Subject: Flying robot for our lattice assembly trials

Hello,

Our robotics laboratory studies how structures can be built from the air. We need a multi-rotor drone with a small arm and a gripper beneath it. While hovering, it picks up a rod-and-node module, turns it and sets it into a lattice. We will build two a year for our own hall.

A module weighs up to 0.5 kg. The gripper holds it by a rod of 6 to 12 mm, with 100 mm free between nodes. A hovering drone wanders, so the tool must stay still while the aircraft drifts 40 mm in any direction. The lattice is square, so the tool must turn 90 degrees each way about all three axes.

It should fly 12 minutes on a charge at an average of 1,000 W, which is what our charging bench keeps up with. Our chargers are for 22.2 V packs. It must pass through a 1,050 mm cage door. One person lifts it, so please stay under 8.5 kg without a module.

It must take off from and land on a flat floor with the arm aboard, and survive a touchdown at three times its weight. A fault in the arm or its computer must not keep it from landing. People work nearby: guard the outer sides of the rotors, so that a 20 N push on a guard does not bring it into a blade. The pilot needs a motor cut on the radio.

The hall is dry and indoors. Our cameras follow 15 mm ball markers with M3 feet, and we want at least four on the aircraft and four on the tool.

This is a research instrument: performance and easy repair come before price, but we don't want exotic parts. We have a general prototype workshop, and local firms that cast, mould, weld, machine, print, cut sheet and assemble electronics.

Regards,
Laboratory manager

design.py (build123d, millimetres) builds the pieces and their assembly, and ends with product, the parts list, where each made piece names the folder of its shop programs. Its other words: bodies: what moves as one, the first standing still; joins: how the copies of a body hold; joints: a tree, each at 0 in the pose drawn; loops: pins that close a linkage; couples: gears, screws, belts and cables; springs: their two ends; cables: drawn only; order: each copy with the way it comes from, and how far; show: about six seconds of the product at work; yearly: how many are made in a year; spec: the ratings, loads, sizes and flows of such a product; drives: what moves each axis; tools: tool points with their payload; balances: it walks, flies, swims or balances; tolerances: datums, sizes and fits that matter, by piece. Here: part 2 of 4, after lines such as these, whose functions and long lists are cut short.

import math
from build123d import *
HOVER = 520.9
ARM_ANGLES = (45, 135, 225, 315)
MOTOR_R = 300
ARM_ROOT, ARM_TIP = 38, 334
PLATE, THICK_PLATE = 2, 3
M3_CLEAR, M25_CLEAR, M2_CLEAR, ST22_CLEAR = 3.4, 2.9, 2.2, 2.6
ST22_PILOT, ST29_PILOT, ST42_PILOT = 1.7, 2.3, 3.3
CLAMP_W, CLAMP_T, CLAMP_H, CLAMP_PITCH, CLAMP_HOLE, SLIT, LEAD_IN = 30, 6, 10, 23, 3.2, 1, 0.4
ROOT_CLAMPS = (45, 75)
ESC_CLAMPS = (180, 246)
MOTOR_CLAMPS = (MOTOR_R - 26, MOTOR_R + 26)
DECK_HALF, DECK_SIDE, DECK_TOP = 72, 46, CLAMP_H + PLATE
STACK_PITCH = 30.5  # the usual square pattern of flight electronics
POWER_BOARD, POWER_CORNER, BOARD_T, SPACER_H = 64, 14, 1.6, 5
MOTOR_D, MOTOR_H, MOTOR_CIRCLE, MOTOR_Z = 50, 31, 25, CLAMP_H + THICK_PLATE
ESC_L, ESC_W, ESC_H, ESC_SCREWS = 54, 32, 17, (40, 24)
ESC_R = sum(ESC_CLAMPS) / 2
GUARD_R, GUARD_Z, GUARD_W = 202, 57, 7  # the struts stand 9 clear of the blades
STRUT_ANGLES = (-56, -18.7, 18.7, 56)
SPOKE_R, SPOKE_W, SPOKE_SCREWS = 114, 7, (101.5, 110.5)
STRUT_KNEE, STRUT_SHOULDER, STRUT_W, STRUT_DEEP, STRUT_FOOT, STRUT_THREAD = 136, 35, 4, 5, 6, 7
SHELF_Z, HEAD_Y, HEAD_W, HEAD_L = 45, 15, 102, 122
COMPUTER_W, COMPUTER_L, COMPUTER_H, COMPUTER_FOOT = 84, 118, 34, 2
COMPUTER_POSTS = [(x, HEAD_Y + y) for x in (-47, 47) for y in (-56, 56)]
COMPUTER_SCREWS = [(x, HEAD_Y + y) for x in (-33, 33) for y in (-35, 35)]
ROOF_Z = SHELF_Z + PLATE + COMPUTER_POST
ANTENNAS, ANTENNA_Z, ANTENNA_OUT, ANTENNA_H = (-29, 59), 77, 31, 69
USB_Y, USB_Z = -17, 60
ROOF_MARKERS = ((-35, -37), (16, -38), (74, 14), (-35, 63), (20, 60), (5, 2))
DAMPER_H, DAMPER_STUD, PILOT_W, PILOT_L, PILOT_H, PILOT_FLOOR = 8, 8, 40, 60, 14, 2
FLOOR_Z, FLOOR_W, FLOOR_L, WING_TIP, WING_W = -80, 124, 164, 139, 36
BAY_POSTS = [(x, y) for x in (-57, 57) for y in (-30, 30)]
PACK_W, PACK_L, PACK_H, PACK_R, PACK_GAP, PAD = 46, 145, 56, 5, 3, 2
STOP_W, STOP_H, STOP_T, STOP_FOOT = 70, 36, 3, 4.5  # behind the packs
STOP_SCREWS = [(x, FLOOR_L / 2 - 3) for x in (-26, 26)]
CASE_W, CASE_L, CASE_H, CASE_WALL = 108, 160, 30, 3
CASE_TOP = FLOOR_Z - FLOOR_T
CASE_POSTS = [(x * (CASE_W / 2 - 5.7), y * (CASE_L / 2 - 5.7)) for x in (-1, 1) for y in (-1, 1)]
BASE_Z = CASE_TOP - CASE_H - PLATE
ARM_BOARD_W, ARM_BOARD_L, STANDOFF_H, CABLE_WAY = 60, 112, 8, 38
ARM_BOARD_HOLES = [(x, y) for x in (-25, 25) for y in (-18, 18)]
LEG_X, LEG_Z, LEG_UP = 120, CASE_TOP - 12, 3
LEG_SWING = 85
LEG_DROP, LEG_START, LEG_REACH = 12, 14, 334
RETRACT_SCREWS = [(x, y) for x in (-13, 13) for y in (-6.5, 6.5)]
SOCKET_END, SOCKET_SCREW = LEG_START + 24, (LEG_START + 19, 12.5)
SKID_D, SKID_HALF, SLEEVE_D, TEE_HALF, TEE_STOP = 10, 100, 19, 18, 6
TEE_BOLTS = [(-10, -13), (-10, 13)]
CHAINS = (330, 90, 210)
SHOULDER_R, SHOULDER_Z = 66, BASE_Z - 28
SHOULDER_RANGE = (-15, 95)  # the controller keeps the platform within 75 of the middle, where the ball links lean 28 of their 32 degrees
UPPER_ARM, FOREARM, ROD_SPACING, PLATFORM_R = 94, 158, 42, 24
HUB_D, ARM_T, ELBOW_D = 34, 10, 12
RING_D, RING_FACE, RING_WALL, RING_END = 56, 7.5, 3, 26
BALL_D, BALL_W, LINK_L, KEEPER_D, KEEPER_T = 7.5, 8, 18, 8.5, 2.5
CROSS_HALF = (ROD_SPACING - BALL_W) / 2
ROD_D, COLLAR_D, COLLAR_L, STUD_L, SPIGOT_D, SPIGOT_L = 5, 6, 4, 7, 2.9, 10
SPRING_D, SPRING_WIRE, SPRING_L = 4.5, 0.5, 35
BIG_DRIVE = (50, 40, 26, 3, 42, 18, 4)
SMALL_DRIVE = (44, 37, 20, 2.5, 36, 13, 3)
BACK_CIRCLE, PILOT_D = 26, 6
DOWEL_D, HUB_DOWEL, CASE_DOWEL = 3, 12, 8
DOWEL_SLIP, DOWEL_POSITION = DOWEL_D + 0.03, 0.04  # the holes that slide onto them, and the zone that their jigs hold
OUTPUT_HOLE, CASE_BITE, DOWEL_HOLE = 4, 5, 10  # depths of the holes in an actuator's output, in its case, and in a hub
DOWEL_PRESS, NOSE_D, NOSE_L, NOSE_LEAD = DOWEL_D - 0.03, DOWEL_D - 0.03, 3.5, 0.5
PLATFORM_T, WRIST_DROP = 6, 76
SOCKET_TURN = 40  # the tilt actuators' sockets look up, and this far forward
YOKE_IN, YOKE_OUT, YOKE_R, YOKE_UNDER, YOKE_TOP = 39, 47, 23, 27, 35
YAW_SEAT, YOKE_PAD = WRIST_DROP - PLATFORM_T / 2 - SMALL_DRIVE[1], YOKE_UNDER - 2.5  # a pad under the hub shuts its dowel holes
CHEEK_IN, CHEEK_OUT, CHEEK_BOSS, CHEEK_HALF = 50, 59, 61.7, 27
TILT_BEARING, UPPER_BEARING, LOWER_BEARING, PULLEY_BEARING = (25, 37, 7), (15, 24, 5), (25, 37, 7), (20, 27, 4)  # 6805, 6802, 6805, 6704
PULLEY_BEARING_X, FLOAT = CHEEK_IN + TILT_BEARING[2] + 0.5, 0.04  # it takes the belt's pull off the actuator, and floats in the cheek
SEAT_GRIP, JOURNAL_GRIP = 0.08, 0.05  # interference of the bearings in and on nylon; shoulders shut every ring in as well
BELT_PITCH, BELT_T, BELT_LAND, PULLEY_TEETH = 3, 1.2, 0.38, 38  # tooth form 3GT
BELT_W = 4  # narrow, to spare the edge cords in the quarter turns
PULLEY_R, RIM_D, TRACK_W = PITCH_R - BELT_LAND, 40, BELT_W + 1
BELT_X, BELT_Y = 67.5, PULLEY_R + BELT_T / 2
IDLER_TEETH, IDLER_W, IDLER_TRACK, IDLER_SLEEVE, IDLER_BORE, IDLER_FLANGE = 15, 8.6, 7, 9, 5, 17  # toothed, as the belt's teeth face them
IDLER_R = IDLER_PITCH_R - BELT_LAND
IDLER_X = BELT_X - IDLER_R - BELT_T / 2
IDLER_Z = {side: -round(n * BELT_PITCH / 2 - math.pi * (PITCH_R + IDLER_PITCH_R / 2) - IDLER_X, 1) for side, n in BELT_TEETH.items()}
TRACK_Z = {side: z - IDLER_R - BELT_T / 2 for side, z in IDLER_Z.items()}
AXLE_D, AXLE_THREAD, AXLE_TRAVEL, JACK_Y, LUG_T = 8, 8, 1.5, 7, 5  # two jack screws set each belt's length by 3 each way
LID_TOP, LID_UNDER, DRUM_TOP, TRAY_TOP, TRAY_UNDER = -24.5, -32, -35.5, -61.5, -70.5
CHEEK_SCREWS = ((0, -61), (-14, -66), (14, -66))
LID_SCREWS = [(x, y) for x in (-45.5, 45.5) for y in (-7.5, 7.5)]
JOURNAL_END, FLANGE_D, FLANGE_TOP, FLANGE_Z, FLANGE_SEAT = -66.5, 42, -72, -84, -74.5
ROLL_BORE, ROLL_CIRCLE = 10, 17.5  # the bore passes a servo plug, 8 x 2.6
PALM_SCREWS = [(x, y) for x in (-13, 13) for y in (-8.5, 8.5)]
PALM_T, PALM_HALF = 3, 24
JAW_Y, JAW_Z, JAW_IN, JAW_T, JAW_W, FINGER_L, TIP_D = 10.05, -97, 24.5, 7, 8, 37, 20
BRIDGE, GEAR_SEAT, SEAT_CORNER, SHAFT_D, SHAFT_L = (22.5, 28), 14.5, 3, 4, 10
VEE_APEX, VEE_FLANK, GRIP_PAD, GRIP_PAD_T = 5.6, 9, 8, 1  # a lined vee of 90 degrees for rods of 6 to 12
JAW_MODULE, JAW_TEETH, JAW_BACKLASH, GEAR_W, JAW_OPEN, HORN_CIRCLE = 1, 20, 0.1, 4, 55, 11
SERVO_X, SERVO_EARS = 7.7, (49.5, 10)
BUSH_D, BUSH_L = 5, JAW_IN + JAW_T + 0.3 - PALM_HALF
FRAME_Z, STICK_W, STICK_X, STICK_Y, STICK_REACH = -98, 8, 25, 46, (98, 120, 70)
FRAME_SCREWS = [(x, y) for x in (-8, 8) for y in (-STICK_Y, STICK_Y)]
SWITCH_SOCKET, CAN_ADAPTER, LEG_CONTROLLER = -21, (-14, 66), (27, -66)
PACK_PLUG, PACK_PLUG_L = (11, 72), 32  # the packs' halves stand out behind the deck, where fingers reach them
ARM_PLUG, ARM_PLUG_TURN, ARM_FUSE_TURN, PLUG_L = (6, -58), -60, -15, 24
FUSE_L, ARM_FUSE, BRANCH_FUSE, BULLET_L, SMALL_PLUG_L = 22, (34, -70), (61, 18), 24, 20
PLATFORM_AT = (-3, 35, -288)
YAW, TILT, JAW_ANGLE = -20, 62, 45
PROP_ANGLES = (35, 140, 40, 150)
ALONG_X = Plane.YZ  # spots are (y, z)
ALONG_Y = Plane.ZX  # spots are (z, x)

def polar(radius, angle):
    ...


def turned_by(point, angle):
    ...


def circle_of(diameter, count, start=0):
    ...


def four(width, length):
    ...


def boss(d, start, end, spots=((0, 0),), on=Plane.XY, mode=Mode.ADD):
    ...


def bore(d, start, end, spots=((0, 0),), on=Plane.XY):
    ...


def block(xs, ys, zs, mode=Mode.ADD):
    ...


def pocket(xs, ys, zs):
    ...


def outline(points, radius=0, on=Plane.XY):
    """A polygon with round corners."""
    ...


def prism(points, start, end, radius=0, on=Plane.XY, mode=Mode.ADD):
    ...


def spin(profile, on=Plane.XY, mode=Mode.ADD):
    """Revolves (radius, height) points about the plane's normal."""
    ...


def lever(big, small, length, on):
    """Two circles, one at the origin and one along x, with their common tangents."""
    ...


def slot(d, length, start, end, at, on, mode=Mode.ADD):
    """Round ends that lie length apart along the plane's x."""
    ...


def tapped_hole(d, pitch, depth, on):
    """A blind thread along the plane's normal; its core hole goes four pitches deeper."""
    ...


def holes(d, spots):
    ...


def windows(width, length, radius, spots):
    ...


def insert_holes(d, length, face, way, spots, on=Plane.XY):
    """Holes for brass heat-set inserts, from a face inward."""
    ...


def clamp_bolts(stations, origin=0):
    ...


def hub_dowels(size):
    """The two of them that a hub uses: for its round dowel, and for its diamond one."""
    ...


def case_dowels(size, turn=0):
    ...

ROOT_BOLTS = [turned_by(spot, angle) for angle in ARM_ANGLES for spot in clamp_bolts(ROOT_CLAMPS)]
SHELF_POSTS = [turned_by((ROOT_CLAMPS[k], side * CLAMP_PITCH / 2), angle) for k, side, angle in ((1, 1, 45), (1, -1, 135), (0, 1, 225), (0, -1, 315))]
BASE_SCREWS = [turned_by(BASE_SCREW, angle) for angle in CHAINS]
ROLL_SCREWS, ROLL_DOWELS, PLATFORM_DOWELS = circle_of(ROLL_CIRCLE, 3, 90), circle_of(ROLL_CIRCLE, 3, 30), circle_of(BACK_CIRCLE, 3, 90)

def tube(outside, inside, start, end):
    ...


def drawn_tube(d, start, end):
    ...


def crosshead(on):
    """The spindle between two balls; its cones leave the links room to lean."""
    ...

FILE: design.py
def make_upper_arm():
    """x runs from shoulder to elbow; the actuator is on the +y side."""
    _, _, out, _, _, out_circle, count = BIG_DRIVE
    seat, elbow = RING_FACE + RING_WALL, Plane((UPPER_ARM, 0, 0), x_dir=(0, 0, 1), z_dir=(0, 1, 0))
    screws = circle_of(out_circle, count, 90)
    with BuildPart() as arm:
        extrude(lever(HUB_D / 2, ELBOW_D / 2 - 0.4, UPPER_ARM, Plane.XZ), amount=ARM_T / 2, both=True)
        fillet(arm.edges().filter_by(Plane.XZ), 1.2)
        for back, wide, high in ((26, 8, 14), (16, 12, 12.5), (8, 18, 11), (0, 24, 9.5)):  # flare toward the crosshead
            with BuildSketch(ALONG_X.offset(UPPER_ARM - back)):
                RectangleRounded(wide, high, 3.5)
        loft()
        crosshead(elbow)
        spin([(0, 0), (out / 2, 0), (out / 2, seat), (PILOT_D / 2 - 0.1, seat), (PILOT_D / 2 - 0.1, seat + 1.5), (PILOT_D / 2 - 0.6, seat + 2), (0, seat + 2)], ALONG_Y)
        bore(HUB_D - 6, -ARM_T / 2, 1.5 - ARM_T / 2, on=ALONG_Y)  # seat of the cap
        bore(6.2, -ARM_T / 2, seat - 8, screws, ALONG_Y)
        bore(M3_CLEAR, 0, seat, screws, ALONG_Y)
        bore(DOWEL_PRESS, seat - DOWEL_HOLE, seat, hub_dowels(BIG_DRIVE), ALONG_Y)
        bore(ST22_PILOT, -ARM_T / 2, 6, on=ALONG_Y)
        bore(3.2, -CROSS_HALF, CROSS_HALF, on=elbow)
    return arm.part


def make_hub_cap():
    r = HUB_D / 2 - 3.2
    with BuildPart() as cap:
        spin([(ST22_CLEAR / 2, 0), (r - 0.4, 0), (r, 0.4), (r, 1.6), (r - 0.4, 2), (ST22_CLEAR / 2, 2)])
    return cap.part


def make_link_ball():
    with BuildPart() as ball:
        Sphere(BALL_D / 2)
        spin([(0, -BALL_W / 2), (2.5, -BALL_W / 2), (2.1, -3.1), (2.1, 3.1), (2.5, BALL_W / 2), (0, BALL_W / 2)])
        bore(3, -BALL_W / 2, BALL_W / 2)
    return ball.part


def make_link_eye():
    """The ball's centre is the origin; the shank points along z."""
    with BuildPart() as eye:
        boss(10.5, -1.5, 1.5, on=ALONG_X)
        spin([(0, 4), (1.4, 4), (3, 9), (3, LINK_L), (0, LINK_L)])
        Sphere(BALL_D / 2 + 0.03, mode=Mode.SUBTRACT)
        bore(3, LINK_L - STUD_L - 1.5, LINK_L)
    return eye.part


def make_link_washer():
    """Wider than the ball, so that an eye that is prised off stays on its bolt; the cone leaves the link its lean"""
    with BuildPart() as washer:
        spin([(1.55, 0), (2.5, 0), (KEEPER_D / 2, KEEPER_T - 0.5), (KEEPER_D / 2, KEEPER_T), (1.55, KEEPER_T)])
    return washer.part


HOOK_GROOVE = (COLLAR_L / 2 - 0.65, COLLAR_L / 2 + 0.65, 3.4)  # from, to, diameter
RELIEF = (-1.3, 0, 2.3)


def make_rod_insert():
    """An M3 stud for the ball link, a collar with a groove for the spring's hook, and a spigot that is bonded into the rod."""
    spigot, end = SPIGOT_D / 2, COLLAR_L + SPIGOT_L
    with BuildPart() as insert:
        spin([(0, -STUD_L), (1.1, -STUD_L), (1.5, 0.4 - STUD_L), (1.5, 0), (COLLAR_D / 2, 0), (COLLAR_D / 2, COLLAR_L), (spigot, COLLAR_L), (spigot, end - 0.3), (spigot - 0.3, end), (0, end)])
        for start, stop, d in (HOOK_GROOVE, RELIEF):
            spin([(d / 2, start), (COLLAR_D, start), (COLLAR_D, stop), (d / 2, stop)], mode=Mode.SUBTRACT)
    return insert.part


def make_rod_tube():
    return drawn_tube(ROD_D, 0, FOREARM - 2 * (LINK_L + COLLAR_L))


def make_rod_spring():
    """It keeps two rods from spinning, with a pull of 4 N."""
    # Drawn from collar to collar: each hook reaches 5 further, round its groove, and stretches the coils that much more
    return tube(SPRING_D, SPRING_D - 2 * SPRING_WIRE, 0, SPRING_L)


def make_platform():
    """z = 0 is the plane of the balls."""
    pins = [Plane(Rot(0, 0, angle) * Pos(PLATFORM_R, 0, 0) * ALONG_Y.location) for angle in CHAINS]
    with BuildPart() as platform:
        prism([turned_by(spot, angle) for angle in CHAINS for spot in ((PLATFORM_R, -10), (PLATFORM_R, 10))], -PLATFORM_T / 2, PLATFORM_T / 2)
        for on in pins:
            crosshead(on)
        bore(SMALL_DRIVE[0] + 0.6, -ELBOW_D, -PLATFORM_T / 2)  # seat of the yaw actuator
        for on in pins:
            bore(3.2, -CROSS_HALF, CROSS_HALF, on=on)
        bore(M25_CLEAR, -PLATFORM_T, PLATFORM_T, circle_of(BACK_CIRCLE, 3, 30))
        bore(DOWEL_SLIP, -PLATFORM_T, PLATFORM_T, PLATFORM_DOWELS)
        bore(12, -PLATFORM_T, PLATFORM_T)
    return platform.part


# ---------------------------------------------------------------- wrist
def facing(side):
    """The plane across the tilt axis that looks out to the right (1) or left (-1); spots are (side * y, z)."""
    return Plane((0, 0, 0), x_dir=(0, side, 0), z_dir=(side, 0, 0))


def make_yoke():
    _, _, out, _, face_circle, out_circle, count = SMALL_DRIVE
    seat, journal = YAW_SEAT, (TILT_BEARING[0] + JOURNAL_GRIP) / 2
    end = CHEEK_IN + TILT_BEARING[2]
    with BuildPart() as yoke:
        half = [(YOKE_OUT, -20), (YOKE_OUT, 20), (YOKE_IN - 6, 20), (14, 14)]
        prism(half + [(-x, y) for x, y in half[::-1][:2]] + [(-x, -y) for x, y in half] + [(x, -y) for x, y in half[::-1][:2]], YOKE_UNDER, YOKE_TOP)
        for side in (-1, 1):
            prism([(-YOKE_R, 0), (YOKE_R, 0), (20, YOKE_UNDER), (-20, YOKE_UNDER)], YOKE_IN, YOKE_OUT, on=facing(side))
            spin([(0, YOKE_IN), (YOKE_R, YOKE_IN), (YOKE_R, YOKE_OUT), (journal + 1.5, YOKE_OUT), (journal + 1.5, CHEEK_IN), (journal, CHEEK_IN),
                  (journal, end - 0.5), (journal - 0.5, end), (0, end)], facing(side))
        chamfer(yoke.edges().filter_by(Axis.Y).group_by(Axis.Z)[-1], 4)
        spin([(0, YOKE_PAD), (out / 2 + 1, YOKE_PAD), (out / 2 + 1, YOKE_TOP), (out / 2, YOKE_TOP), (out / 2, seat), (PILOT_D / 2 - 0.1, seat), (PILOT_D / 2 - 0.1, seat + 1.5), (PILOT_D / 2 - 0.6, seat + 2), (0, seat + 2)])
        for side in (-1, 1):
            bore(out + 0.6, YOKE_IN, end, on=facing(side))
            bore(M25_CLEAR, YOKE_IN, YOKE_OUT, circle_of(face_circle, 4, 45 + side * SOCKET_TURN), facing(side))
            bore(DOWEL_SLIP, YOKE_IN, YOKE_OUT, case_dowels(SMALL_DRIVE, 90 + side * SOCKET_TURN), facing(side))
        bore(DOWEL_PRESS, seat - DOWEL_HOLE, seat, hub_dowels(SMALL_DRIVE))
        bore(M25_CLEAR, YOKE_PAD, seat, circle_of(out_circle, count, 90))
        bore(5.2, YOKE_PAD, seat - 8, circle_of(out_circle, count, 90))
    return yoke.part


def pulley_teeth(start, end, radius=PULLEY_R, count=PULLEY_TEETH):
    with Locations((0, 0, (start + end) / 2)):
        with PolarLocations(radius - 0.3, count):
            Cylinder(0.95, abs(end - start), mode=Mode.SUBTRACT)
            Box(1, 1.9, abs(end - start), align=(Align.MIN, Align.CENTER, Align.CENTER), mode=Mode.SUBTRACT)


def make_drive_pulley():
    """z is along the tilt axis. The hub reaches through the trunnion to the actuator."""
    _, _, out, _, _, out_circle, count = SMALL_DRIVE
    hub, start, end = out / 2 - 0.5, BELT_X - TRACK_W / 2, BELT_X + TRACK_W / 2
    journal, shoulder = (PULLEY_BEARING[0] + JOURNAL_GRIP) / 2, PULLEY_BEARING_X + PULLEY_BEARING[2]
    with BuildPart() as pulley:
        spin([(0, YOKE_IN - 2), (PILOT_D / 2 - 0.6, YOKE_IN - 2), (PILOT_D / 2 - 0.1, YOKE_IN - 1.5), (PILOT_D / 2 - 0.1, YOKE_IN), (hub, YOKE_IN),
              (hub, PULLEY_BEARING_X - 0.5), (journal, PULLEY_BEARING_X), (journal, shoulder), (journal + 1, shoulder), (journal + 1, start - 1.8),
              (RIM_D / 2, start - 1.8), (RIM_D / 2, start - 0.3), (PULLEY_R, start), (PULLEY_R, end), (0, end)])
        pulley_teeth(start, end)
        with BuildSketch(Plane.XY.offset(end - 1)):
            Circle(PULLEY_R - 4)
        extrude(amount=1, mode=Mode.SUBTRACT)  # centres the cap
        bore(M25_CLEAR, YOKE_IN, end, circle_of(out_circle, count, 90))
        bore(5.2, YOKE_IN + 26, end, circle_of(out_circle, count, 90))
        bore(DOWEL_PRESS, YOKE_IN, YOKE_IN + DOWEL_HOLE, hub_dowels(SMALL_DRIVE))
        bore(ST22_PILOT, end - 10, end)
    return pulley.part


def make_pulley_cap():
    """The pulley's outer rim, fitted after the belt."""
    with BuildPart() as cap:
        spin([(ST22_CLEAR / 2, -1), (PULLEY_R - 4.6, -1), (PULLEY_R - 4.2, -0.6), (PULLEY_R - 4.2, 0.3), (PULLEY_R, 0.3), (RIM_D / 2, 0.6), (RIM_D / 2, 3), (RIM_D / 2 - 1, 4),
              (14.5, 4), (14, 3.4), (2.5, 3.4), (2.5, 1), (ST22_CLEAR / 2, 1)])
    return cap.part


def bearing_seat(size, mouth, end, shoulder, on=Plane.XY):
    """A lead-in, the seat, and a shoulder that touches the outer ring only."""
    _, outside, width = size
    r, way = (outside - SEAT_GRIP) / 2, math.copysign(1, end - mouth)
    spin([(0, mouth), (r + 0.5, mouth), (r, mouth + way * 0.5), (r, mouth + way * width), (r - shoulder, mouth + way * width), (r - shoulder, end), (0, end)], on, Mode.SUBTRACT)


def carrier_cheek(side):
    """Drawn as the right one; the left one's idlers lie lower."""
    z, outside, seat = IDLER_Z[side], TILT_BEARING[1], PULLEY_BEARING[1] + FLOAT
    inner, pad, axle = BELT_Y - IDLER_SLEEVE / 2 - 0.3, BELT_Y + IDLER_SLEEVE / 2, (z, IDLER_X)
    outer, lug, jacks = pad + 0.4, z - AXLE_D / 2 - AXLE_TRAVEL, [(IDLER_X, y) for y in (-JACK_Y, JACK_Y)]
    with BuildPart() as cheek:
        boss(outside + 7, CHEEK_IN, CHEEK_BOSS, on=ALONG_X)
        prism([(-20, 0), (20, 0), (CHEEK_HALF, -26), (CHEEK_HALF, TRAY_TOP - 0.5), (20, TRAY_UNDER), (-20, TRAY_UNDER), (-CHEEK_HALF, TRAY_TOP - 0.5), (-CHEEK_HALF, -26)], CHEEK_IN, CHEEK_OUT, 3, ALONG_X)
        block((CHEEK_IN, IDLER_X + 4.5), (-JACK_Y - 4.5, JACK_Y + 4.5), (lug - LUG_T, lug))  # lug for the jack screws
        pocket((IDLER_X - AXLE_D / 2, 70), (-inner, inner), (lug, z + AXLE_D / 2 + AXLE_TRAVEL + 1))  # the axle slides on this floor
        bore(M3_CLEAR, lug - LUG_T, lug, jacks)
        bore(6.4, TRAY_UNDER, lug - LUG_T, jacks)
        for way in (-1, 1):
            slot(11, 2 * AXLE_TRAVEL, way * outer, way * CHEEK_HALF, axle, ALONG_Y)
            pocket((CHEEK_IN, 70), (way * inner, way * outer), (z - 11.5, z + 11))  # the ear is long enough to give as its screw clamps the idler
            pocket((CHEEK_IN, 70), (way * outer, way * CHEEK_HALF), (z - 11.5, z - 7.5))  # the endless belt, 2.4 over its teeth, slips in here
            slot(6.4, 2 * AXLE_TRAVEL, way * pad, way * outer, axle, ALONG_Y)  # bears on the idler's inner ring
            slot(3.3, 2 * AXLE_TRAVEL, way * pad, way * CHEEK_HALF, axle, ALONG_Y, Mode.SUBTRACT)
        bearing_seat(TILT_BEARING, CHEEK_IN, PULLEY_BEARING_X, 1.7, ALONG_X)
        spin([(0, CHEEK_IN), (seat / 2, CHEEK_IN), (seat / 2, CHEEK_BOSS - 0.4), (seat / 2 + 0.4, CHEEK_BOSS), (0, CHEEK_BOSS)], ALONG_X, Mode.SUBTRACT)
        bore(M3_CLEAR, CHEEK_IN, CHEEK_OUT, CHEEK_SCREWS, ALONG_X)
        bore(6.2, CHEEK_IN + 7, 70, CHEEK_SCREWS, ALONG_X)
    return cheek.part


def make_right_cheek():
    return carrier_cheek(1)


def make_left_cheek():
    return carrier_cheek(-1)


def carrier_plan(half):
    return [(-CHEEK_IN, -20), (-22, -20), (-12, -half), (12, -half), (22, -20), (CHEEK_IN, -20), (CHEEK_IN, 20), (22, 20), (12, half), (-12, half), (-22, 20), (-CHEEK_IN, 20)]


def make_carrier_tray():
    with BuildPart() as tray:
        prism(carrier_plan(24), TRAY_UNDER, TRAY_TOP, 2)
        for side in (-1, 1):
            block((side * (CHEEK_IN - 9), side * CHEEK_IN), (-12, 12), (TRAY_TOP, LID_UNDER))
            prism([(side * x, y) for x, y in ((22, -15), (38, -15), (38, 15), (22, 15))], TRAY_UNDER + 2.5, TRAY_TOP, 3, mode=Mode.SUBTRACT)  # lightening
            insert_holes(3, 5, CHEEK_IN, -1, CHEEK_SCREWS, facing(side))
        bearing_seat(LOWER_BEARING, TRAY_TOP, TRAY_UNDER, 1.7)
        bore(ST29_PILOT, LID_UNDER - 10, LID_UNDER, LID_SCREWS)
    return tray.part


def make_carrier_lid():
    with BuildPart() as lid:
        prism(carrier_plan(21), LID_UNDER, LID_TOP, 2)
        for side in (-1, 1):
            prism([(side * x, y) for x, y in ((18, -15), (38, -15), (38, 15), (18, 15))], LID_UNDER, LID_TOP - 2.5, 3, mode=Mode.SUBTRACT)  # lightening
        bearing_seat(UPPER_BEARING, LID_UNDER, LID_TOP, 1.3)
        bore(3.1, LID_UNDER, LID_TOP, LID_SCREWS)
        bore(6.2, LID_UNDER + 4, LID_TOP, LID_SCREWS)
    return lid.part


def make_roll_pulley():
    """One track for each belt, and a bore for the servo's lead."""
    upper, lower, rim, way = (UPPER_BEARING[0] + JOURNAL_GRIP) / 2, (LOWER_BEARING[0] + JOURNAL_GRIP) / 2, RIM_D / 2, ROLL_BORE / 2
    top, (a, b), (c, d) = LID_UNDER + UPPER_BEARING[2], *[(TRACK_Z[side] + TRACK_W / 2, TRACK_Z[side] - TRACK_W / 2) for side in (1, -1)]
    with BuildPart() as pulley:
        spin([(way, top - 0.5), (way + 0.5, top), (upper - 0.5, top), (upper, top - 0.5), (upper, LID_UNDER - 0.2), (upper + 1.3, LID_UNDER - 0.2), (upper + 1.3, DRUM_TOP),
              (rim, DRUM_TOP), (rim, a + 0.3), (PULLEY_R, a), (PULLEY_R, b), (rim, b - 0.3), (rim, c + 0.3), (PULLEY_R, c), (PULLEY_R, d), (rim, d - 0.3), (rim, d - 1.4),
              (lower + 1.7, d - 1.4), (lower + 1.7, TRAY_TOP), (lower, TRAY_TOP), (lower, JOURNAL_END + 0.5), (lower - 0.5, JOURNAL_END), (way, JOURNAL_END)])
        pulley_teeth(a, b)
        pulley_teeth(c, d)
        insert_holes(2.5, 4, JOURNAL_END, 1, ROLL_SCREWS)
        bore(DOWEL_PRESS, JOURNAL_END, JOURNAL_END + DOWEL_HOLE, ROLL_DOWELS)
    return pulley.part


def twisted_run(start, end, across, turn):
    """A straight run of belt that turns about its own line; across is its width's direction at the start."""
    start, end = Vector(start), Vector(end)
    sections = []
    for part in (0, 0.25, 0.5, 0.75, 1):
        wide = Vector(across).rotate(Axis((0, 0, 0), end - start), turn * part)
        sections.append(Face.make_rect(BELT_W, BELT_T, Plane(start + (end - start) * part, wide, end - start)))
    loft(sections, ruled=True)


def belt(side):
    """Over the drive pulley, round two idlers and round the far side of the roll pulley, with its teeth toward all four. They are left off."""
    z, level = IDLER_Z[side], TRACK_Z[side]
    with BuildPart() as loop:
        revolve(Face.make_rect(BELT_W, BELT_T, Plane((BELT_X, BELT_Y, 0))), Axis.X, 180)
        for way in (-1, 1):
            y = way * BELT_Y
            twisted_run((BELT_X, y, 0), (BELT_X, y, z), (1, 0, 0), way * 90)
            revolve(Face.make_rect(BELT_T, BELT_W, Plane((BELT_X, y, z))), Axis((IDLER_X, y, z), (0, 1, 0)), 90)
            twisted_run((IDLER_X, y, level), (0, y, level), (0, 1, 0), -way * 90)
        revolve(Face.make_rect(BELT_T, BELT_W, Plane((0, BELT_Y, level), x_dir=(0, 1, 0), z_dir=(1, 0, 0))), Axis.Z, 180)
    return loop.part


AXLE_R, AXLE_HALF = IDLER_BORE / 2 - 0.01, BELT_Y + IDLER_SLEEVE / 2 - 0.1
AXLE_END = [(AXLE_R - 0.3, AXLE_HALF), (AXLE_R, AXLE_HALF - 0.3), (AXLE_R, BELT_Y - IDLER_SLEEVE / 2), (3.1, BELT_Y - IDLER_SLEEVE / 2), (AXLE_D / 2, BELT_Y - IDLER_SLEEVE / 2 - 0.9)]


def make_idler_axle():
    """Carries a belt's two idlers. Two jack screws across it draw the belt tight, and the screws in its ends then lock it in the ears."""
    with BuildPart() as axle:
        spin([(0, AXLE_HALF), *AXLE_END, *[(r, -z) for r, z in AXLE_END[::-1]], (0, -AXLE_HALF)])
        for end in (-1, 1):
            tapped_hole(3, 0.5, AXLE_THREAD, Plane((0, 0, end * AXLE_HALF), z_dir=(0, 0, -end)))
        bore(3, -AXLE_D / 2, AXLE_D / 2, [(-JACK_Y, 0), (JACK_Y, 0)], ALONG_Y)
    return axle.part


def make_idler_sleeve():
    """The inner rings of its two bearings."""
    return tube(6.2, IDLER_BORE, -IDLER_SLEEVE / 2, IDLER_SLEEVE / 2)


def make_idler_roller():
    """The flanged wheel, with its bearings' outer rings, balls and shields."""
    w, track, rim = IDLER_W / 2, IDLER_TRACK / 2, IDLER_FLANGE / 2
    half = [(3.12, w - 0.3), (5, w - 0.3), (5, w), (rim, w), (rim, track + 0.2), (IDLER_R, track)]
    with BuildPart() as roller:
        spin(half + [(r, -z) for r, z in half[::-1]])
        pulley_teeth(-track, track, IDLER_R, IDLER_TEETH)
    return roller.part


# ---------------------------------------------------------------- gripper
def make_tool_flange():
    lower, ring, r = LOWER_BEARING[0] / 2, TRAY_TOP - LOWER_BEARING[2] - 0.2, FLANGE_D / 2
    with BuildPart() as flange:
        spin([(ROLL_BORE / 2, JOURNAL_END), (lower - 0.6, JOURNAL_END), (lower - 0.1, JOURNAL_END - 0.5), (lower - 0.1, ring), (lower + 1.7, ring), (lower + 1.7, FLANGE_TOP), (r - 1, FLANGE_TOP),
              (r, FLANGE_TOP - 1), (r, FLANGE_Z + 5), (r - 1.5, FLANGE_Z + 5), (r - 1.5, FLANGE_Z + 3), (r, FLANGE_Z + 3), (r, FLANGE_Z), (ROLL_BORE / 2, FLANGE_Z)])
        bore(M25_CLEAR, FLANGE_Z, JOURNAL_END, ROLL_SCREWS)
        bore(5, FLANGE_Z, FLANGE_SEAT, ROLL_SCREWS)
        bore(DOWEL_SLIP, JOURNAL_END - DOWEL_HOLE, JOURNAL_END, ROLL_DOWELS)
        prism([(0, FLANGE_Z), (0, FLANGE_SEAT), (-9, FLANGE_Z + 3), (-r, FLANGE_Z + 3), (-r, FLANGE_Z)], -2.2, 2.2, on=ALONG_X, mode=Mode.SUBTRACT)  # open groove for the servo's lead, which the palm shuts
        insert_holes(3, 5, FLANGE_Z, 1, PALM_SCREWS)
    return flange.part


SERVO_SCREWS = [(y, JAW_Z + z) for y, z in four(*SERVO_EARS)]
FAR_PIVOTS = [(-JAW_Y, JAW_Z), (JAW_Y, JAW_Z)]  # at the gears, the servo carries one jaw and a shaft the other
SHAFT_END = JAW_IN + GEAR_W  # flush with its gear, and shut in between the jaw and the servo


def make_gripper_body():
    under, low = FLANGE_Z - PALM_T, JAW_Z - 9.3
    half = [(14, -STICK_Y - 4), (PALM_HALF, -24), (PALM_HALF, 24), (14, STICK_Y + 4)]
    with BuildPart() as body:
        prism(half + [(-x, -y) for x, y in half], under, FLANGE_Z, 3)
        prism([(-17, under + 1), (17, under + 1), (17, JAW_Z - 7), (-17, JAW_Z - 7)], -PALM_HALF, SERVO_X - 27, 1, ALONG_X)
        prism([(4, under + 1), (16.5, under + 1), (16.5, JAW_Z - 6), (4, JAW_Z - 6)], SERVO_X + 10.5, PALM_HALF, 1, ALONG_X)
        for way in (-1, 1):
            block((SERVO_X - 9, SERVO_X), (way * 20.5, way * 29.2), (low, under))  # posts for the servo's ears
            prism([(-12, way * (STICK_Y - 4)), (12, way * (STICK_Y - 4)), (12, way * (STICK_Y + 4)), (-12, way * (STICK_Y + 4))], FRAME_Z, under, 2)
            prism([(-19, way * 24), (-6, way * 24), (-6, way * 38), (-14, way * 38)], under, FLANGE_Z, 2, mode=Mode.SUBTRACT)  # way for the lead
        insert_holes(3, 4, -PALM_HALF, 1, FAR_PIVOTS, ALONG_X)
        bore(SHAFT_D + 0.25, SERVO_X + 10.5, PALM_HALF, [(JAW_Y, JAW_Z)], ALONG_X)  # the idle gear's shaft runs here
        bore(ST42_PILOT, SERVO_X - 9, SERVO_X, SERVO_SCREWS, ALONG_X)  # the screws fill the ears' holes, and so keep the gears in mesh
        bore(ST22_PILOT, FRAME_Z, FRAME_Z + 9, FRAME_SCREWS)
        for x, y in PALM_SCREWS:
            spin([(0, 0), (3.46, 0), (1.7, 1.76), (1.7, PALM_T), (0, PALM_T)], Plane((x, y, under)), Mode.SUBTRACT)
    return body.part


def make_servo_case():
    """A standard 40 x 20 servo: the ears' underside is z = 0, the output's axis is z."""
    with BuildPart() as case:
        prism([(-30.3, -10), (10.1, -10), (10.1, 10), (-30.3, 10)], -26.7, 10, 1)
        prism([(-37.35, -9.5), (17.15, -9.5), (17.15, 9.5), (-37.35, 9.5)], 0, 2.5, 1.5)
        boss(13, 10, 11.6)
        bore(4.4, 0, 2.5, [(x - JAW_Y, y) for x, y in four(*SERVO_EARS)])
        spin([(0, 5.95), (4.05, 5.95), (4.05, 8.05), (3, 8.05), (3, 11.6), (0, 11.6)], mode=Mode.SUBTRACT)
    return case.part


def make_servo_horn():
    face = JAW_IN - SERVO_X
    with BuildPart() as horn:
        spin([(0, 6), (4, 6), (4, 8), (2.95, 8), (2.95, face - 4.5), (9.8, face - 4.5), (9.8, face), (SHAFT_D / 2 - 0.01, face), (SHAFT_D / 2 - 0.01, face + 2.2), (SHAFT_D / 2 - 0.3, face + 2.5), (0, face + 2.5)])
        bore(2.5, face - 4.5, face, circle_of(HORN_CIRCLE, 4))
    return horn.part


def spur_gear(module, teeth):
    """Involute teeth of 20 degrees, the first along x."""
    pitch = module * teeth / 2
    base, tip, root = pitch * math.cos(math.radians(20)), pitch + module, pitch - 1.25 * module

    def involute(r):
        return math.degrees(math.tan(math.acos(base / r)) - math.acos(base / r))

    def half(r):
        return 90 / teeth - math.degrees(JAW_BACKLASH / 2 / pitch) + involute(pitch) - involute(r)

    flank, step = [(r, half(r)) for r in (base, pitch + module / 4, tip)], 360 / teeth
    with BuildSketch() as gear:
        with BuildLine():
            for at in (k * step for k in range(teeth)):
                Line(polar(root, at - half(base)), polar(base, at - half(base)))
                ThreePointArc(*[polar(r, at - a) for r, a in flank])
                Line(polar(tip, at - half(tip)), polar(tip, at + half(tip)))
                ThreePointArc(*[polar(r, at + a) for r, a in flank[::-1]])
                Line(polar(base, at + half(base)), polar(root, at + half(base)))
                Line(polar(root, at + half(base)), polar(root, at + step - half(base)))
        make_face()
    return gear.sketch


# The idle gear's holes lie half a tooth further round, so that both jaws stand alike.
GEAR_HOLES = {True: circle_of(HORN_CIRCLE, 2, 90), False: circle_of(HORN_CIRCLE, 2, 90 + 180 / JAW_TEETH)}
GEAR_CLEAR = 2.7


def jaw_gear(driven):
    with BuildPart() as gear:
        extrude(spur_gear(JAW_MODULE, JAW_TEETH), amount=GEAR_W)
        bore(SHAFT_D, 0, GEAR_W)
        bore(GEAR_CLEAR if driven else 2.5, 0, GEAR_W, GEAR_HOLES[driven])
    return gear.part


def make_drive_gear():
    return jaw_gear(True)


def make_idle_gear():
    return jaw_gear(False)


def jaw_outline():
    """Two fingers on a bridge, drawn flat: the pivot is the x axis, and the fingers hang along -y."""
    out, tip, (top, under) = JAW_IN + JAW_T, -FINGER_L - 2, BRIDGE
    return outline([(out, 9), (JAW_IN, 9), (JAW_IN, -top), (-JAW_IN, -top), (-JAW_IN, 6), (-out, 6), (-out, tip), (-JAW_IN, tip), (-JAW_IN, -under), (JAW_IN, -under), (JAW_IN, tip), (out, tip)], 0.8)

def make_drive_jaw():
    """The idle jaw has the same shape. The right finger is screwed to the gear, and the bridge is stiff enough to press the left one nearly as hard."""
    out, middle, seat = JAW_IN + JAW_T, JAW_W / 2, JAW_IN + GEAR_W
    with BuildPart() as piece:
        extrude(jaw_outline(), amount=JAW_W, dir=(0, 0, 1))
        prism([(seat - 10, -GEAR_SEAT), (seat, -GEAR_SEAT), (seat, GEAR_SEAT), (seat - 10, GEAR_SEAT)], 0, JAW_W, SEAT_CORNER, mode=Mode.SUBTRACT)
        bore(BUSH_D + 0.1, -out, -JAW_IN, [(0, middle)], ALONG_X)
        bore(GEAR_CLEAR, seat, out, [(y, middle) for y, _ in circle_of(HORN_CIRCLE, 2)], ALONG_X)
    return piece.part


def make_finger_tip():
    """Its vee looks along +y. Each half has one flank, so that two facing tips mesh round a thin rod."""
    r, reach = TIP_D / 2, VEE_FLANK / math.sqrt(2)
    flank = [(VEE_APEX, 0), (VEE_APEX + reach, reach), (VEE_APEX + reach - 1.5, reach + 1.5), (5, 7), (2, 3), (2, 0)]
    with BuildPart() as tip:
        Sphere(r)
        pocket((-r, r), (VEE_APEX, r), (-r, r))
        for side in (-1, 1):
            prism([(y, side * z) for y, z in flank], *sorted((side * 0.3, side * (GRIP_PAD + 0.3))), on=ALONG_X)
        pocket((-JAW_T / 2 - 0.2, JAW_T / 2 + 0.2), (-JAW_W / 2 - 0.2, JAW_W / 2 + 0.2), (-2, r))
        pocket((-r, r), (-r, r), (8, r))
    return tip.part


def make_grip_pad():
    with BuildPart() as pad:
        with BuildSketch():
            RectangleRounded(GRIP_PAD, GRIP_PAD, 1)
        extrude(amount=GRIP_PAD_T)
    return pad.part


BUSH_R, BUSH_BORE = BUSH_D / 2 - 0.03, 3.1  # close on its screw, as it keeps a jaw and its gear square
JAW_BUSH = [(BUSH_BORE / 2, 0), (BUSH_R - 0.3, 0), (BUSH_R, 0.3), (BUSH_R, BUSH_L), (3, BUSH_L), (3, BUSH_L + 0.8), (BUSH_BORE / 2, BUSH_L + 0.8)]


def make_jaw_bush():
    with BuildPart() as bush:
        spin(JAW_BUSH)
    return bush.part


def make_marker_frame():
    """Four crossed sticks, with spare holes so that the markers' pattern can be changed."""
    long, short, stub = STICK_REACH
    with BuildPart() as frame:
        with BuildSketch() as sketch:
            RectangleRounded(86, 2 * STICK_Y, 1)
            with Locations((0, -STICK_Y), (0, STICK_Y)):
                SlotCenterToCenter(2 * long, STICK_W)
            for x, back in ((-STICK_X, short), (STICK_X, stub)):
                with Locations((x, (back - short) / 2)):
                    SlotCenterToCenter(back + short, STICK_W, rotation=90)
            fillet([v for v in sketch.vertices() if abs(v.X) < 50 and abs(v.Y) < 60], 3)
            windows(72, 2 * STICK_Y - STICK_W, 5, [(0, 0)])
            holes(3.2, [(x * r, y * STICK_Y) for x in (-1, 1) for y in (-1, 1) for r in (62, 80, long)])
            holes(3.2, [(x * STICK_X, y * r) for x in (-1, 1) for y in (-1, 1) for r in (62, 86, 103, short) if x < 0 or y < 0 or r < stub])
            holes(ST22_CLEAR, FRAME_SCREWS)
        extrude(amount=THICK_PLATE)
    return frame.part


# ---------------------------------------------------------------- where each copy goes, and in what order
UP, DOWN = Rot(0, 0, 0), Rot(180, 0, 0)  # turns that point a piece's z that way
RIGHT, LEFT, BACK, FRONT = Rot(0, 90, 0), Rot(0, -90, 0), Rot(-90, 0, 0), Rot(90, 0, 0)
AIR = Pos(0, 0, HOVER)
places, bodies, joins, order = {}, {"airframe": []}, [], []
joints, loops, couples, drives, springs = [], [], [], [], []


def point(frame, at=(0, 0, 0)):
    return [round(v, 3) for v in (frame * Pos(*at)).position]


def heading(frame, way=(0, 0, 1)):
    return [round(v, 5) for v in ((frame * Pos(*way)).position - frame.position).normalized()]


def level(spots, z):
    return [(x, y, z) for x, y in spots]


def copy_of(piece, body, place):
    places.setdefault(piece, []).append(place)
    name = f"{piece}-{len(places[piece])}"
    bodies.setdefault(body, []).append(name)
    return name


def step(steps, names, frame, way, travel):
    steps.append({"put": names, "from": heading(frame, way), "travel": travel} if steps else {"put": names})
    return list(names)


def put(steps, piece, body, frame, points=((0, 0, 0),), turn=UP, way=None, travel=40):
    """One step: copies at points of a frame. They come along their own z, or from a way given in the frame."""
    names = [copy_of(piece, body, frame * Pos(*at) * turn) for at in points]
    return step(steps, names, frame if way else frame * turn, way or (0, 0, 1), travel)


def put_unit(steps, parts, frame, way, travel=40):
    """One step: the parts of a bought unit, each as (piece, body, place)."""
    return step(steps, [copy_of(*part) for part in parts], frame, way, travel)


def put_group(steps, name, group, frame, way, travel):
    steps.append({"group": name, "steps": group})
    steps.append({"put": ["@" + name], "from": heading(frame, way), "travel": travel})


def join(names, other, how):
    joins.extend([name, other, how] for name in names)


def hinge(name, on, moves, frame, axis, span=None):
    joints.append({"name": name, "type": "hinge", "on": on, "moves": moves, "at": point(frame), "axis": heading(frame, axis), **({"range": span} if span else {})})


def drive(joint, by, rated, peak, speed, **more):
    drives.append({"joint": joint, "by": by, "rated": rated, "peak": peak, "speed": speed, **more})


def press_hub_dowels(steps, hub, body, output, size):
    """Into a hub that lies on the anvil; the diamond's lands stand square to the line between the two."""
    spots = hub_dowels(size)
    (x0, y0), (x1, y1) = spots
    turn = Rot(0, 0, math.degrees(math.atan2(y1 - y0, x1 - x0)))
    for piece, spot in zip(("Round dowel", "Diamond dowel"), spots):
        join(put(steps, piece, body, output, level([spot], 0), turn, (0, 0, -1), 15), hub, "press")


def fit_rotor_arm(number, angle):
    """A tube with its speed controller, motor and guard, built aside."""
    arm, steps, rotor = AIR * Rot(0, 0, angle), [], f"rotor {number}"
    motor = arm * Pos(MOTOR_R, 0, 0)
    (boom,) = put(steps, "Arm tube", "airframe", arm, [(ARM_ROOT, 0, 0)], RIGHT)
    stations = [(r - CLAMP_T / 2, 0, 0) for r in ROOT_CLAMPS + ESC_CLAMPS + MOTOR_CLAMPS]
    join(put(steps, "Tube clamp", "airframe", arm, stations, ALONG_X.location, travel=300), boom, "clamp")
    for end, turn in ((ARM_ROOT, LEFT), (ARM_TIP, RIGHT)):
        join(put(steps, "Grommet", "airframe", arm, [(end, 0, 0)], turn), boom, "press")

    controller = []
    put(controller, "Controller plate", "airframe", arm, [(ESC_R, 0, CLAMP_H)])
    put(controller, "Speed controller", "airframe", arm, [(ESC_R, 0, DECK_TOP)])
    put(controller, "Short screw, thread lock", "airframe", arm * Pos(ESC_R, 0, 0), level(four(*ESC_SCREWS), CLAMP_H), DOWN)
    put_group(steps, f"controller {number}", controller, arm, (0, 0, 1), 40)
    put(steps, "Clamp bolt", "airframe", arm, level(clamp_bolts(ESC_CLAMPS), DECK_TOP), travel=50)
    put(steps, "Lock nut", "airframe", arm, level(clamp_bolts(ESC_CLAMPS), -CLAMP_H), DOWN)

    pod, seat = [], motor * Pos(0, 0, MOTOR_Z)
    spun = seat * Rot(0, 0, PROP_ANGLES[number - 1] - angle)
    put(pod, "Motor plate", "airframe", motor, [(0, 0, CLAMP_H)])
    _, stator, ring, _ = put_unit(pod, [("Motor base", "airframe", seat), ("Motor stator", "airframe", seat), ("Motor magnet ring", rotor, spun), ("Motor bell", rotor, spun)], seat, (0, 0, 1))
    put(pod, "Mount screw, thread lock", "airframe", motor, level(circle_of(MOTOR_CIRCLE, 4, 45), CLAMP_H), DOWN)
    put_group(steps, f"motor {number}", pod, arm, (0, 0, 1), 40)
    put(steps, "Under plate", "airframe", motor, [(0, 0, -DECK_TOP)], way=(0, 0, -1))
    put(steps, "Clamp bolt", "airframe", arm, level(clamp_bolts(MOTOR_CLAMPS), MOTOR_Z), travel=60)
    put(steps, "Lock nut", "airframe", arm, level(clamp_bolts(MOTOR_CLAMPS), -DECK_TOP), DOWN)

    for spoke in STRUT_ANGLES:
        put(steps, "Guard strut", "airframe", motor * Rot(0, 0, spoke), [(0, STRUT_W / 2, 0)], FRONT, (0, 0, 1))
    put(steps, "Guard screw, thread lock", "airframe", motor, level([polar(r, a) for r in SPOKE_SCREWS for a in STRUT_ANGLES], CLAMP_H), DOWN)
    put(steps, "Guard arc", "airframe", motor, [(0, 0, GUARD_Z)])
    put(steps, "Guard screw, thread lock", "airframe", motor, level([polar(GUARD_R, a) for a in STRUT_ANGLES], GUARD_Z + PLATE))
    hinge(rotor, "airframe", rotor, seat, (0, 0, 1))
    drive(rotor, [stator, ring], 0.6, 0.9, 48000)
    return steps, spun


def fit_decks():
    """Returns the motors' bells, which take the propellers last of all."""
    (deck,) = put(order, "Deck", "airframe", AIR, [(0, 0, -DECK_TOP)])
    put(order, "Bay post", "airframe", AIR, level(BAY_POSTS, FLOOR_Z), way=(0, 0, -1))
    put(order, "Mount screw, thread lock", "airframe", AIR, level(BAY_POSTS, -CLAMP_H))
    stack = four(STACK_PITCH, STACK_PITCH)
    put(order, "Board spacer", "airframe", AIR, level(stack, -CLAMP_H))
    put(order, "Power board", "airframe", AIR, [(0, 0, SPACER_H - CLAMP_H)])
    put(order, "Pinch bolt", "airframe", AIR, level(stack, -DECK_TOP), DOWN)
    put(order, "Lock nut", "airframe", AIR, level(stack, SPACER_H + BOARD_T - CLAMP_H))
    # Each plug is drawn with its socket as one; only the aircraft's half is bonded to the deck
    for side in (-1, 1):  # each turns its flat side inboard, where the power board has its plus pads
        join(put(order, "Battery plug", "airframe", AIR, [(side * PACK_PLUG[0], PACK_PLUG[1], -CLAMP_H)], Rot(0, 0, -side * 90)), deck, "glue")
    join(put(order, "Arm supply plug", "airframe", AIR, [(*ARM_PLUG, -CLAMP_H)], Rot(0, 0, ARM_PLUG_TURN + 180)), deck, "glue")  # flat side to the red lead
    join(put(order, "Arm fuse", "airframe", AIR, [(*ARM_FUSE, 6 - CLAMP_H)], Rot(0, 0, ARM_FUSE_TURN)), deck, "glue")
    join(put(order, "Branch fuse", "airframe", AIR, [(BRANCH_FUSE[0], side * BRANCH_FUSE[1], 8 - CLAMP_H) for side in (-1, 1)]), deck, "glue")

    bells = []
    for number, angle in enumerate(ARM_ANGLES, 1):
        steps, spun = fit_rotor_arm(number, angle)
        put_group(order, f"rotor arm {number}", steps, AIR, (0, 0, 1), 80)
        bells.append(spun)

    top = []
    (deck,) = put(top, "Deck", "airframe", AIR, [(0, 0, CLAMP_H)])
    join(put(top, "Receiver", "airframe", AIR, [(0, 59, DECK_TOP)]), deck, "glue")
    put(top, "Damper", "airframe", AIR, level(stack, DECK_TOP))
    put(top, "Lock nut", "airframe", AIR, level(stack, CLAMP_H), DOWN)
    put_group(order, "upper deck", top, AIR, (0, 0, 1), 80)
    through = [spot for spot in ROOT_BOLTS if all(math.dist(spot, other) > 1 for other in SHELF_POSTS)]
    put(order, "Clamp bolt", "airframe", AIR, level(through, DECK_TOP), travel=60)
    put(order, "Lock nut", "airframe", AIR, level(through, -DECK_TOP), DOWN, travel=80)
    put(order, "Flight controller", "airframe", AIR, [(0, 0, DECK_TOP + DAMPER_H)])
    put(order, "Short screw, thread lock", "airframe", AIR, level(stack, DECK_TOP + DAMPER_H + PILOT_FLOOR))
    return bells


def fit_computer():
    steps, top = [], SHELF_Z + PLATE
    (shelf,) = put(steps, "Shelf", "airframe", AIR, [(0, 0, SHELF_Z)])
    put(steps, "Shelf post", "airframe", AIR, level(SHELF_POSTS, DECK_TOP), way=(0, 0, -1))
    put(steps, "Mount screw, thread lock", "airframe", AIR, level(SHELF_POSTS, top))
    (computer,) = put(steps, "Computer", "airframe", AIR, [(0, 0, top)])
    put(steps, "Short screw, thread lock", "airframe", AIR, level(COMPUTER_SCREWS, SHELF_Z), DOWN)
    put(steps, "Computer post", "airframe", AIR, level(COMPUTER_POSTS, top), travel=50)
    put(steps, "Mount screw, thread lock", "airframe", AIR, level(COMPUTER_POSTS, SHELF_Z), DOWN)
    join(put(steps, "Computer converter", "airframe", AIR, [(0, 58, SHELF_Z)], DOWN), shelf, "glue")
    join(put(steps, "Status lamp", "airframe", AIR, [(0, -34, SHELF_Z)], DOWN), shelf, "glue")
    roof = []
    put(roof, "Roof", "airframe", AIR, [(0, 0, ROOF_Z)])
    put(roof, "Marker", "airframe", AIR, level(ROOF_MARKERS, ROOF_Z + PLATE))
    put(roof, "Marker screw, nylon patch", "airframe", AIR, level(ROOF_MARKERS, ROOF_Z), DOWN)
    put_group(steps, "roof", roof, AIR, (0, 0, 1), 40)
    put(steps, "Mount screw, thread lock", "airframe", AIR, level(COMPUTER_POSTS, ROOF_Z + PLATE))
    put(steps, "Antenna", "airframe", AIR, [(COMPUTER_W / 2, y, ANTENNA_Z) for y in ANTENNAS], way=(1, 0, 0))
    join(put(steps, "Radio stick", "airframe", AIR, [(COMPUTER_W / 2, USB_Y, USB_Z)], way=(1, 0, 0), travel=50), computer, "press")  # the socket's springs hold it
    put_group(order, "computer stack", steps, AIR, (0, 0, 1), 60)
    put(order, "Clamp bolt", "airframe", AIR, level(SHELF_POSTS, -DECK_TOP), DOWN, travel=80)


def leg_frame(angle):
    return AIR * Rot(0, 0, angle) * Pos(LEG_X, 0, LEG_Z)


def fit_floor():
    for angle in (0, 180):
        put(order, "Bay cheek", "airframe", AIR * Rot(0, 0, angle), [(0, 0, FLOOR_Z)], way=(0, 0, -1), travel=80)
    (floor,) = put(order, "Floor", "airframe", AIR, [(0, 0, CASE_TOP)], way=(0, 0, -1))
    put(order, "Floor screw, thread lock", "airframe", AIR, level(BAY_POSTS, CASE_TOP), DOWN)
    put(order, "Battery stop", "airframe", AIR, [(0, 0, FLOOR_Z)], way=(0, 1, 0))
    put(order, "Mount screw, thread lock", "airframe", AIR, level(STOP_SCREWS, FLOOR_Z + STOP_FOOT))
    (pad,) = put(order, "Battery pad", "airframe", AIR, [(0, 0, FLOOR_Z)], way=(0, -1, 0), travel=170)
    join([pad], floor, "glue")
    join(put(order, "Battery divider", "airframe", AIR, [(-PACK_GAP / 2, 0, FLOOR_Z + PAD + PACK_H / 2)], RIGHT, (0, -1, 0), 170), pad, "glue")


def fit_leg(body, angle):
    pivot = leg_frame(angle)
    swung = pivot * Rot(0, -LEG_UP, 0)
    case, crank, socket = put_unit(order, [("Retract case", "airframe", pivot), ("Retract crank", body, swung), ("Retract socket", body, swung)], AIR, (0, 0, -1))
    put(order, "Floor screw, thread lock", "airframe", pivot, level(RETRACT_SCREWS, FLOOR_Z - LEG_Z), travel=15)
    steps, tee = [], swung * Pos(LEG_REACH, 0, -LEG_DROP)
    (fitting,) = put(steps, "Tee", body, tee)
    (leg,) = put(steps, "Leg tube", body, swung, [(LEG_START, 0, -LEG_DROP)], RIGHT, (-1, 0, 0))
    (skid,) = put(steps, "Skid tube", body, tee, turn=BACK, travel=130)
    put(steps, "Pinch bolt", body, tee, level(TEE_BOLTS, 4))
    put(steps, "Lock nut", body, tee, level(TEE_BOLTS, -4), DOWN)
    for turn in (BACK, FRONT):
        join(put(steps, "Skid sleeve", body, tee * turn, travel=90), skid, "glue")
        (plug,) = put(steps, "Skid plug", body, tee * turn, [(0, 0, SKID_HALF)])
        join([plug], skid, "glue")
        join(put(steps, "Rubber pad", body, tee * turn, [(0, 0, SKID_HALF + 7)], DOWN, (0, 0, 1)), plug, "glue")
    put_group(order, body, steps, swung, (1, 0, 0), 50)
    put(order, "Socket screw, thread lock", body, swung, [(*SOCKET_SCREW, -LEG_DROP - 5)], DOWN)
    join([fitting, socket], leg, "clamp")
    join([fitting], skid, "clamp")
    hinge(body, "airframe", body, pivot, (0, 1, 0), [0, LEG_SWING])
    drive(body, [case, crank], 3, 5, 23)


def shoulder_frame(angle):
    return AIR * Rot(0, 0, angle) * Pos(SHOULDER_R, 0, SHOULDER_Z)


def shoulder_angle(angle, platform=PLATFORM_AT):
    """How far below level an upper arm stands."""
    out, across = turned_by(platform[:2], -angle)
    out, down = out + PLATFORM_R - SHOULDER_R, SHOULDER_Z - platform[2]
    span = math.hypot(out, down)
    return math.degrees(math.atan2(down, out) - math.acos((span**2 + across**2 + UPPER_ARM**2 - FOREARM**2) / (2 * UPPER_ARM * span)))


def upper_arm_frame(angle):
    return shoulder_frame(angle) * Rot(0, shoulder_angle(angle), 0)


def fit_delta_base():
    steps, seat, top = [], RING_FACE + RING_WALL, BASE_Z + PLATE
    (base,) = put(steps, "Delta base", "airframe", AIR, [(0, 0, SHOULDER_Z)])
    join(put(steps, "Insert M3", "airframe", AIR, level(BASE_SCREWS + ARM_BOARD_HOLES, BASE_Z)), base, "press")
    plate = []
    (sheet,) = put(plate, "Base plate", "airframe", AIR, [(0, 0, BASE_Z)])
    put(plate, "Case post", "airframe", AIR, level(CASE_POSTS, top))
    put(plate, "Mount screw, thread lock", "airframe", AIR, level(CASE_POSTS, BASE_Z), DOWN)
    put_group(steps, "base plate", plate, AIR, (0, 0, 1), 40)
    put(steps, "Mount screw, thread lock", "airframe", AIR, level(BASE_SCREWS, top))
    put(steps, "Board standoff", "airframe", AIR, level(ARM_BOARD_HOLES, top))
    put(steps, "Arm board", "airframe", AIR, [(0, 0, top + STANDOFF_H)])
    put(steps, "Short screw, thread lock", "airframe", AIR, level(ARM_BOARD_HOLES, top + STANDOFF_H + BOARD_T))
    join(put(steps, "CAN adapter", "airframe", AIR, [(*CAN_ADAPTER, top)]), sheet, "glue")
    join(put(steps, "Leg controller", "airframe", AIR, [(*LEG_CONTROLLER, top)]), sheet, "glue")

    for number, angle in enumerate(CHAINS, 1):
        fixed, moving, body = shoulder_frame(angle), upper_arm_frame(angle), f"upper arm {number}"
        face = Pos(0, seat, 0) * FRONT * Rot(0, 0, 180)
        aside, hub = [], []
        motor = put_unit(aside, [("Shoulder actuator case", "airframe", fixed * face), ("Shoulder actuator output", body, moving * face)], fixed, (0, 1, 0))
        join(put(aside, "Case dowel", "airframe", fixed * face, level(case_dowels(BIG_DRIVE), -CASE_BITE), travel=15), motor[0], "press")
        put_group(steps, f"shoulder actuator {number}", aside, fixed, (0, 1, 0), 70)
        put(steps, "Mount screw, thread lock", "airframe", fixed * FRONT, level(circle_of(BIG_DRIVE[4], 4, 45), -RING_FACE), travel=20)
        (arm,) = put(hub, "Upper arm", body, moving)
        press_hub_dowels(hub, arm, body, moving * face, BIG_DRIVE)
        put_group(steps, body, hub, moving, (0, -1, 0), 40)
        put(steps, "Hub screw, thread lock", body, moving * FRONT, level(circle_of(BIG_DRIVE[5], BIG_DRIVE[6]), 8 - seat), travel=25)
        put(steps, "Hub cap", body, moving * FRONT, [(0, 0, ARM_T / 2 - 1.5)], travel=15)
        put(steps, "Tapping screw 2.2", body, moving * FRONT, [(0, 0, ARM_T / 2 + 0.5)], travel=20)
        now = shoulder_angle(angle)
        hinge(f"shoulder {number}", "airframe", body, fixed, (0, 1, 0), [round(limit - now, 1) for limit in SHOULDER_RANGE])
        drive(f"shoulder {number}", motor, 4, 12, 360)

    middle, end, side = top + (CASE_H - 0.2) / 2, CASE_L / 2 - CASE_WALL, CASE_W / 2 - CASE_WALL
    sides = [put(steps, "Side wall", "airframe", AIR * Rot(0, 0, angle), [(0, -side, middle)], FRONT)[0] for angle in (90, 270)]
    (front,) = put(steps, "Front wall", "airframe", AIR, [(0, -end, middle)], FRONT)
    (back,) = put(steps, "Back wall", "airframe", AIR, [(0, end, middle)], BACK)
    for wall in (front, back, sheet):
        join(sides, wall, "glue")
    join([front, back], sheet, "glue")
    join(put(steps, "Arm switch", "airframe", AIR, [(0, -CASE_L / 2, middle)], FRONT * Rot(0, 0, 90)), front, "snap")
    put_group(order, "delta base", steps, AIR, (0, 0, -1), 80)
    put(order, "Floor screw, thread lock", "airframe", AIR, level(CASE_POSTS, FLOOR_Z), travel=100)


PLATFORM = AIR * Pos(*PLATFORM_AT)
YOKE = PLATFORM * Pos(0, 0, -WRIST_DROP) * Rot(0, 0, YAW)
CARRIER = YOKE * Rot(TILT, 0, 0)


def put_bearing(steps, name, inner, outer, place, way):
    return put_unit(steps, [(f"{name} inner ring", inner, place), (f"{name} outer ring", outer, place)], place, way)


def fit_carrier():
    steps, lid_steps, shaft_steps = [], [], []
    (tray,) = put(steps, "Carrier tray", "carrier", CARRIER)
    for side in (1, -1):
        join(put(steps, "Insert M3", "carrier", CARRIER * facing(side).location, level(CHEEK_SCREWS, CHEEK_IN)), tray, "press")
    lower = put_bearing(steps, "Lower bearing", "tool", "carrier", CARRIER * Pos(0, 0, TRAY_TOP - LOWER_BEARING[2]), (0, 0, 1))
    (pulley,) = put(shaft_steps, "Roll pulley", "tool", CARRIER)
    join(put(shaft_steps, "Insert M2.5", "tool", CARRIER, level(ROLL_SCREWS, JOURNAL_END), DOWN), pulley, "press")
    join(put(shaft_steps, "Hub dowel", "tool", CARRIER, level(ROLL_DOWELS, JOURNAL_END + HUB_DOWEL / 2), DOWN), pulley, "press")
    put_group(steps, "roll pulley", shaft_steps, CARRIER, (0, 0, 1), 45)
    for name, turn in (("Left", 180), ("Right", 0)):  # endless: they go round the roll pulley before the lid, and over the idlers and drive pulleys later
        steps.append({"put": [copy_of(f"{name} belt", "carrier", CARRIER * Rot(0, 0, turn))], "in_place": "wound"})
    (lid,) = put(lid_steps, "Carrier lid", "carrier", CARRIER)
    upper = put_bearing(lid_steps, "Upper bearing", "tool", "carrier", CARRIER * Pos(0, 0, LID_UNDER), (0, 0, -1))
    put_group(steps, "carrier lid", lid_steps, CARRIER, (0, 0, 1), 30)
    put(steps, "Tapping screw 2.9", "carrier", CARRIER, level(LID_SCREWS, LID_UNDER + 4))
    join([lower[0], upper[0]], pulley, "press")
    join([lower[1]], tray, "press")
    join([upper[1]], lid, "press")
    return steps, pulley
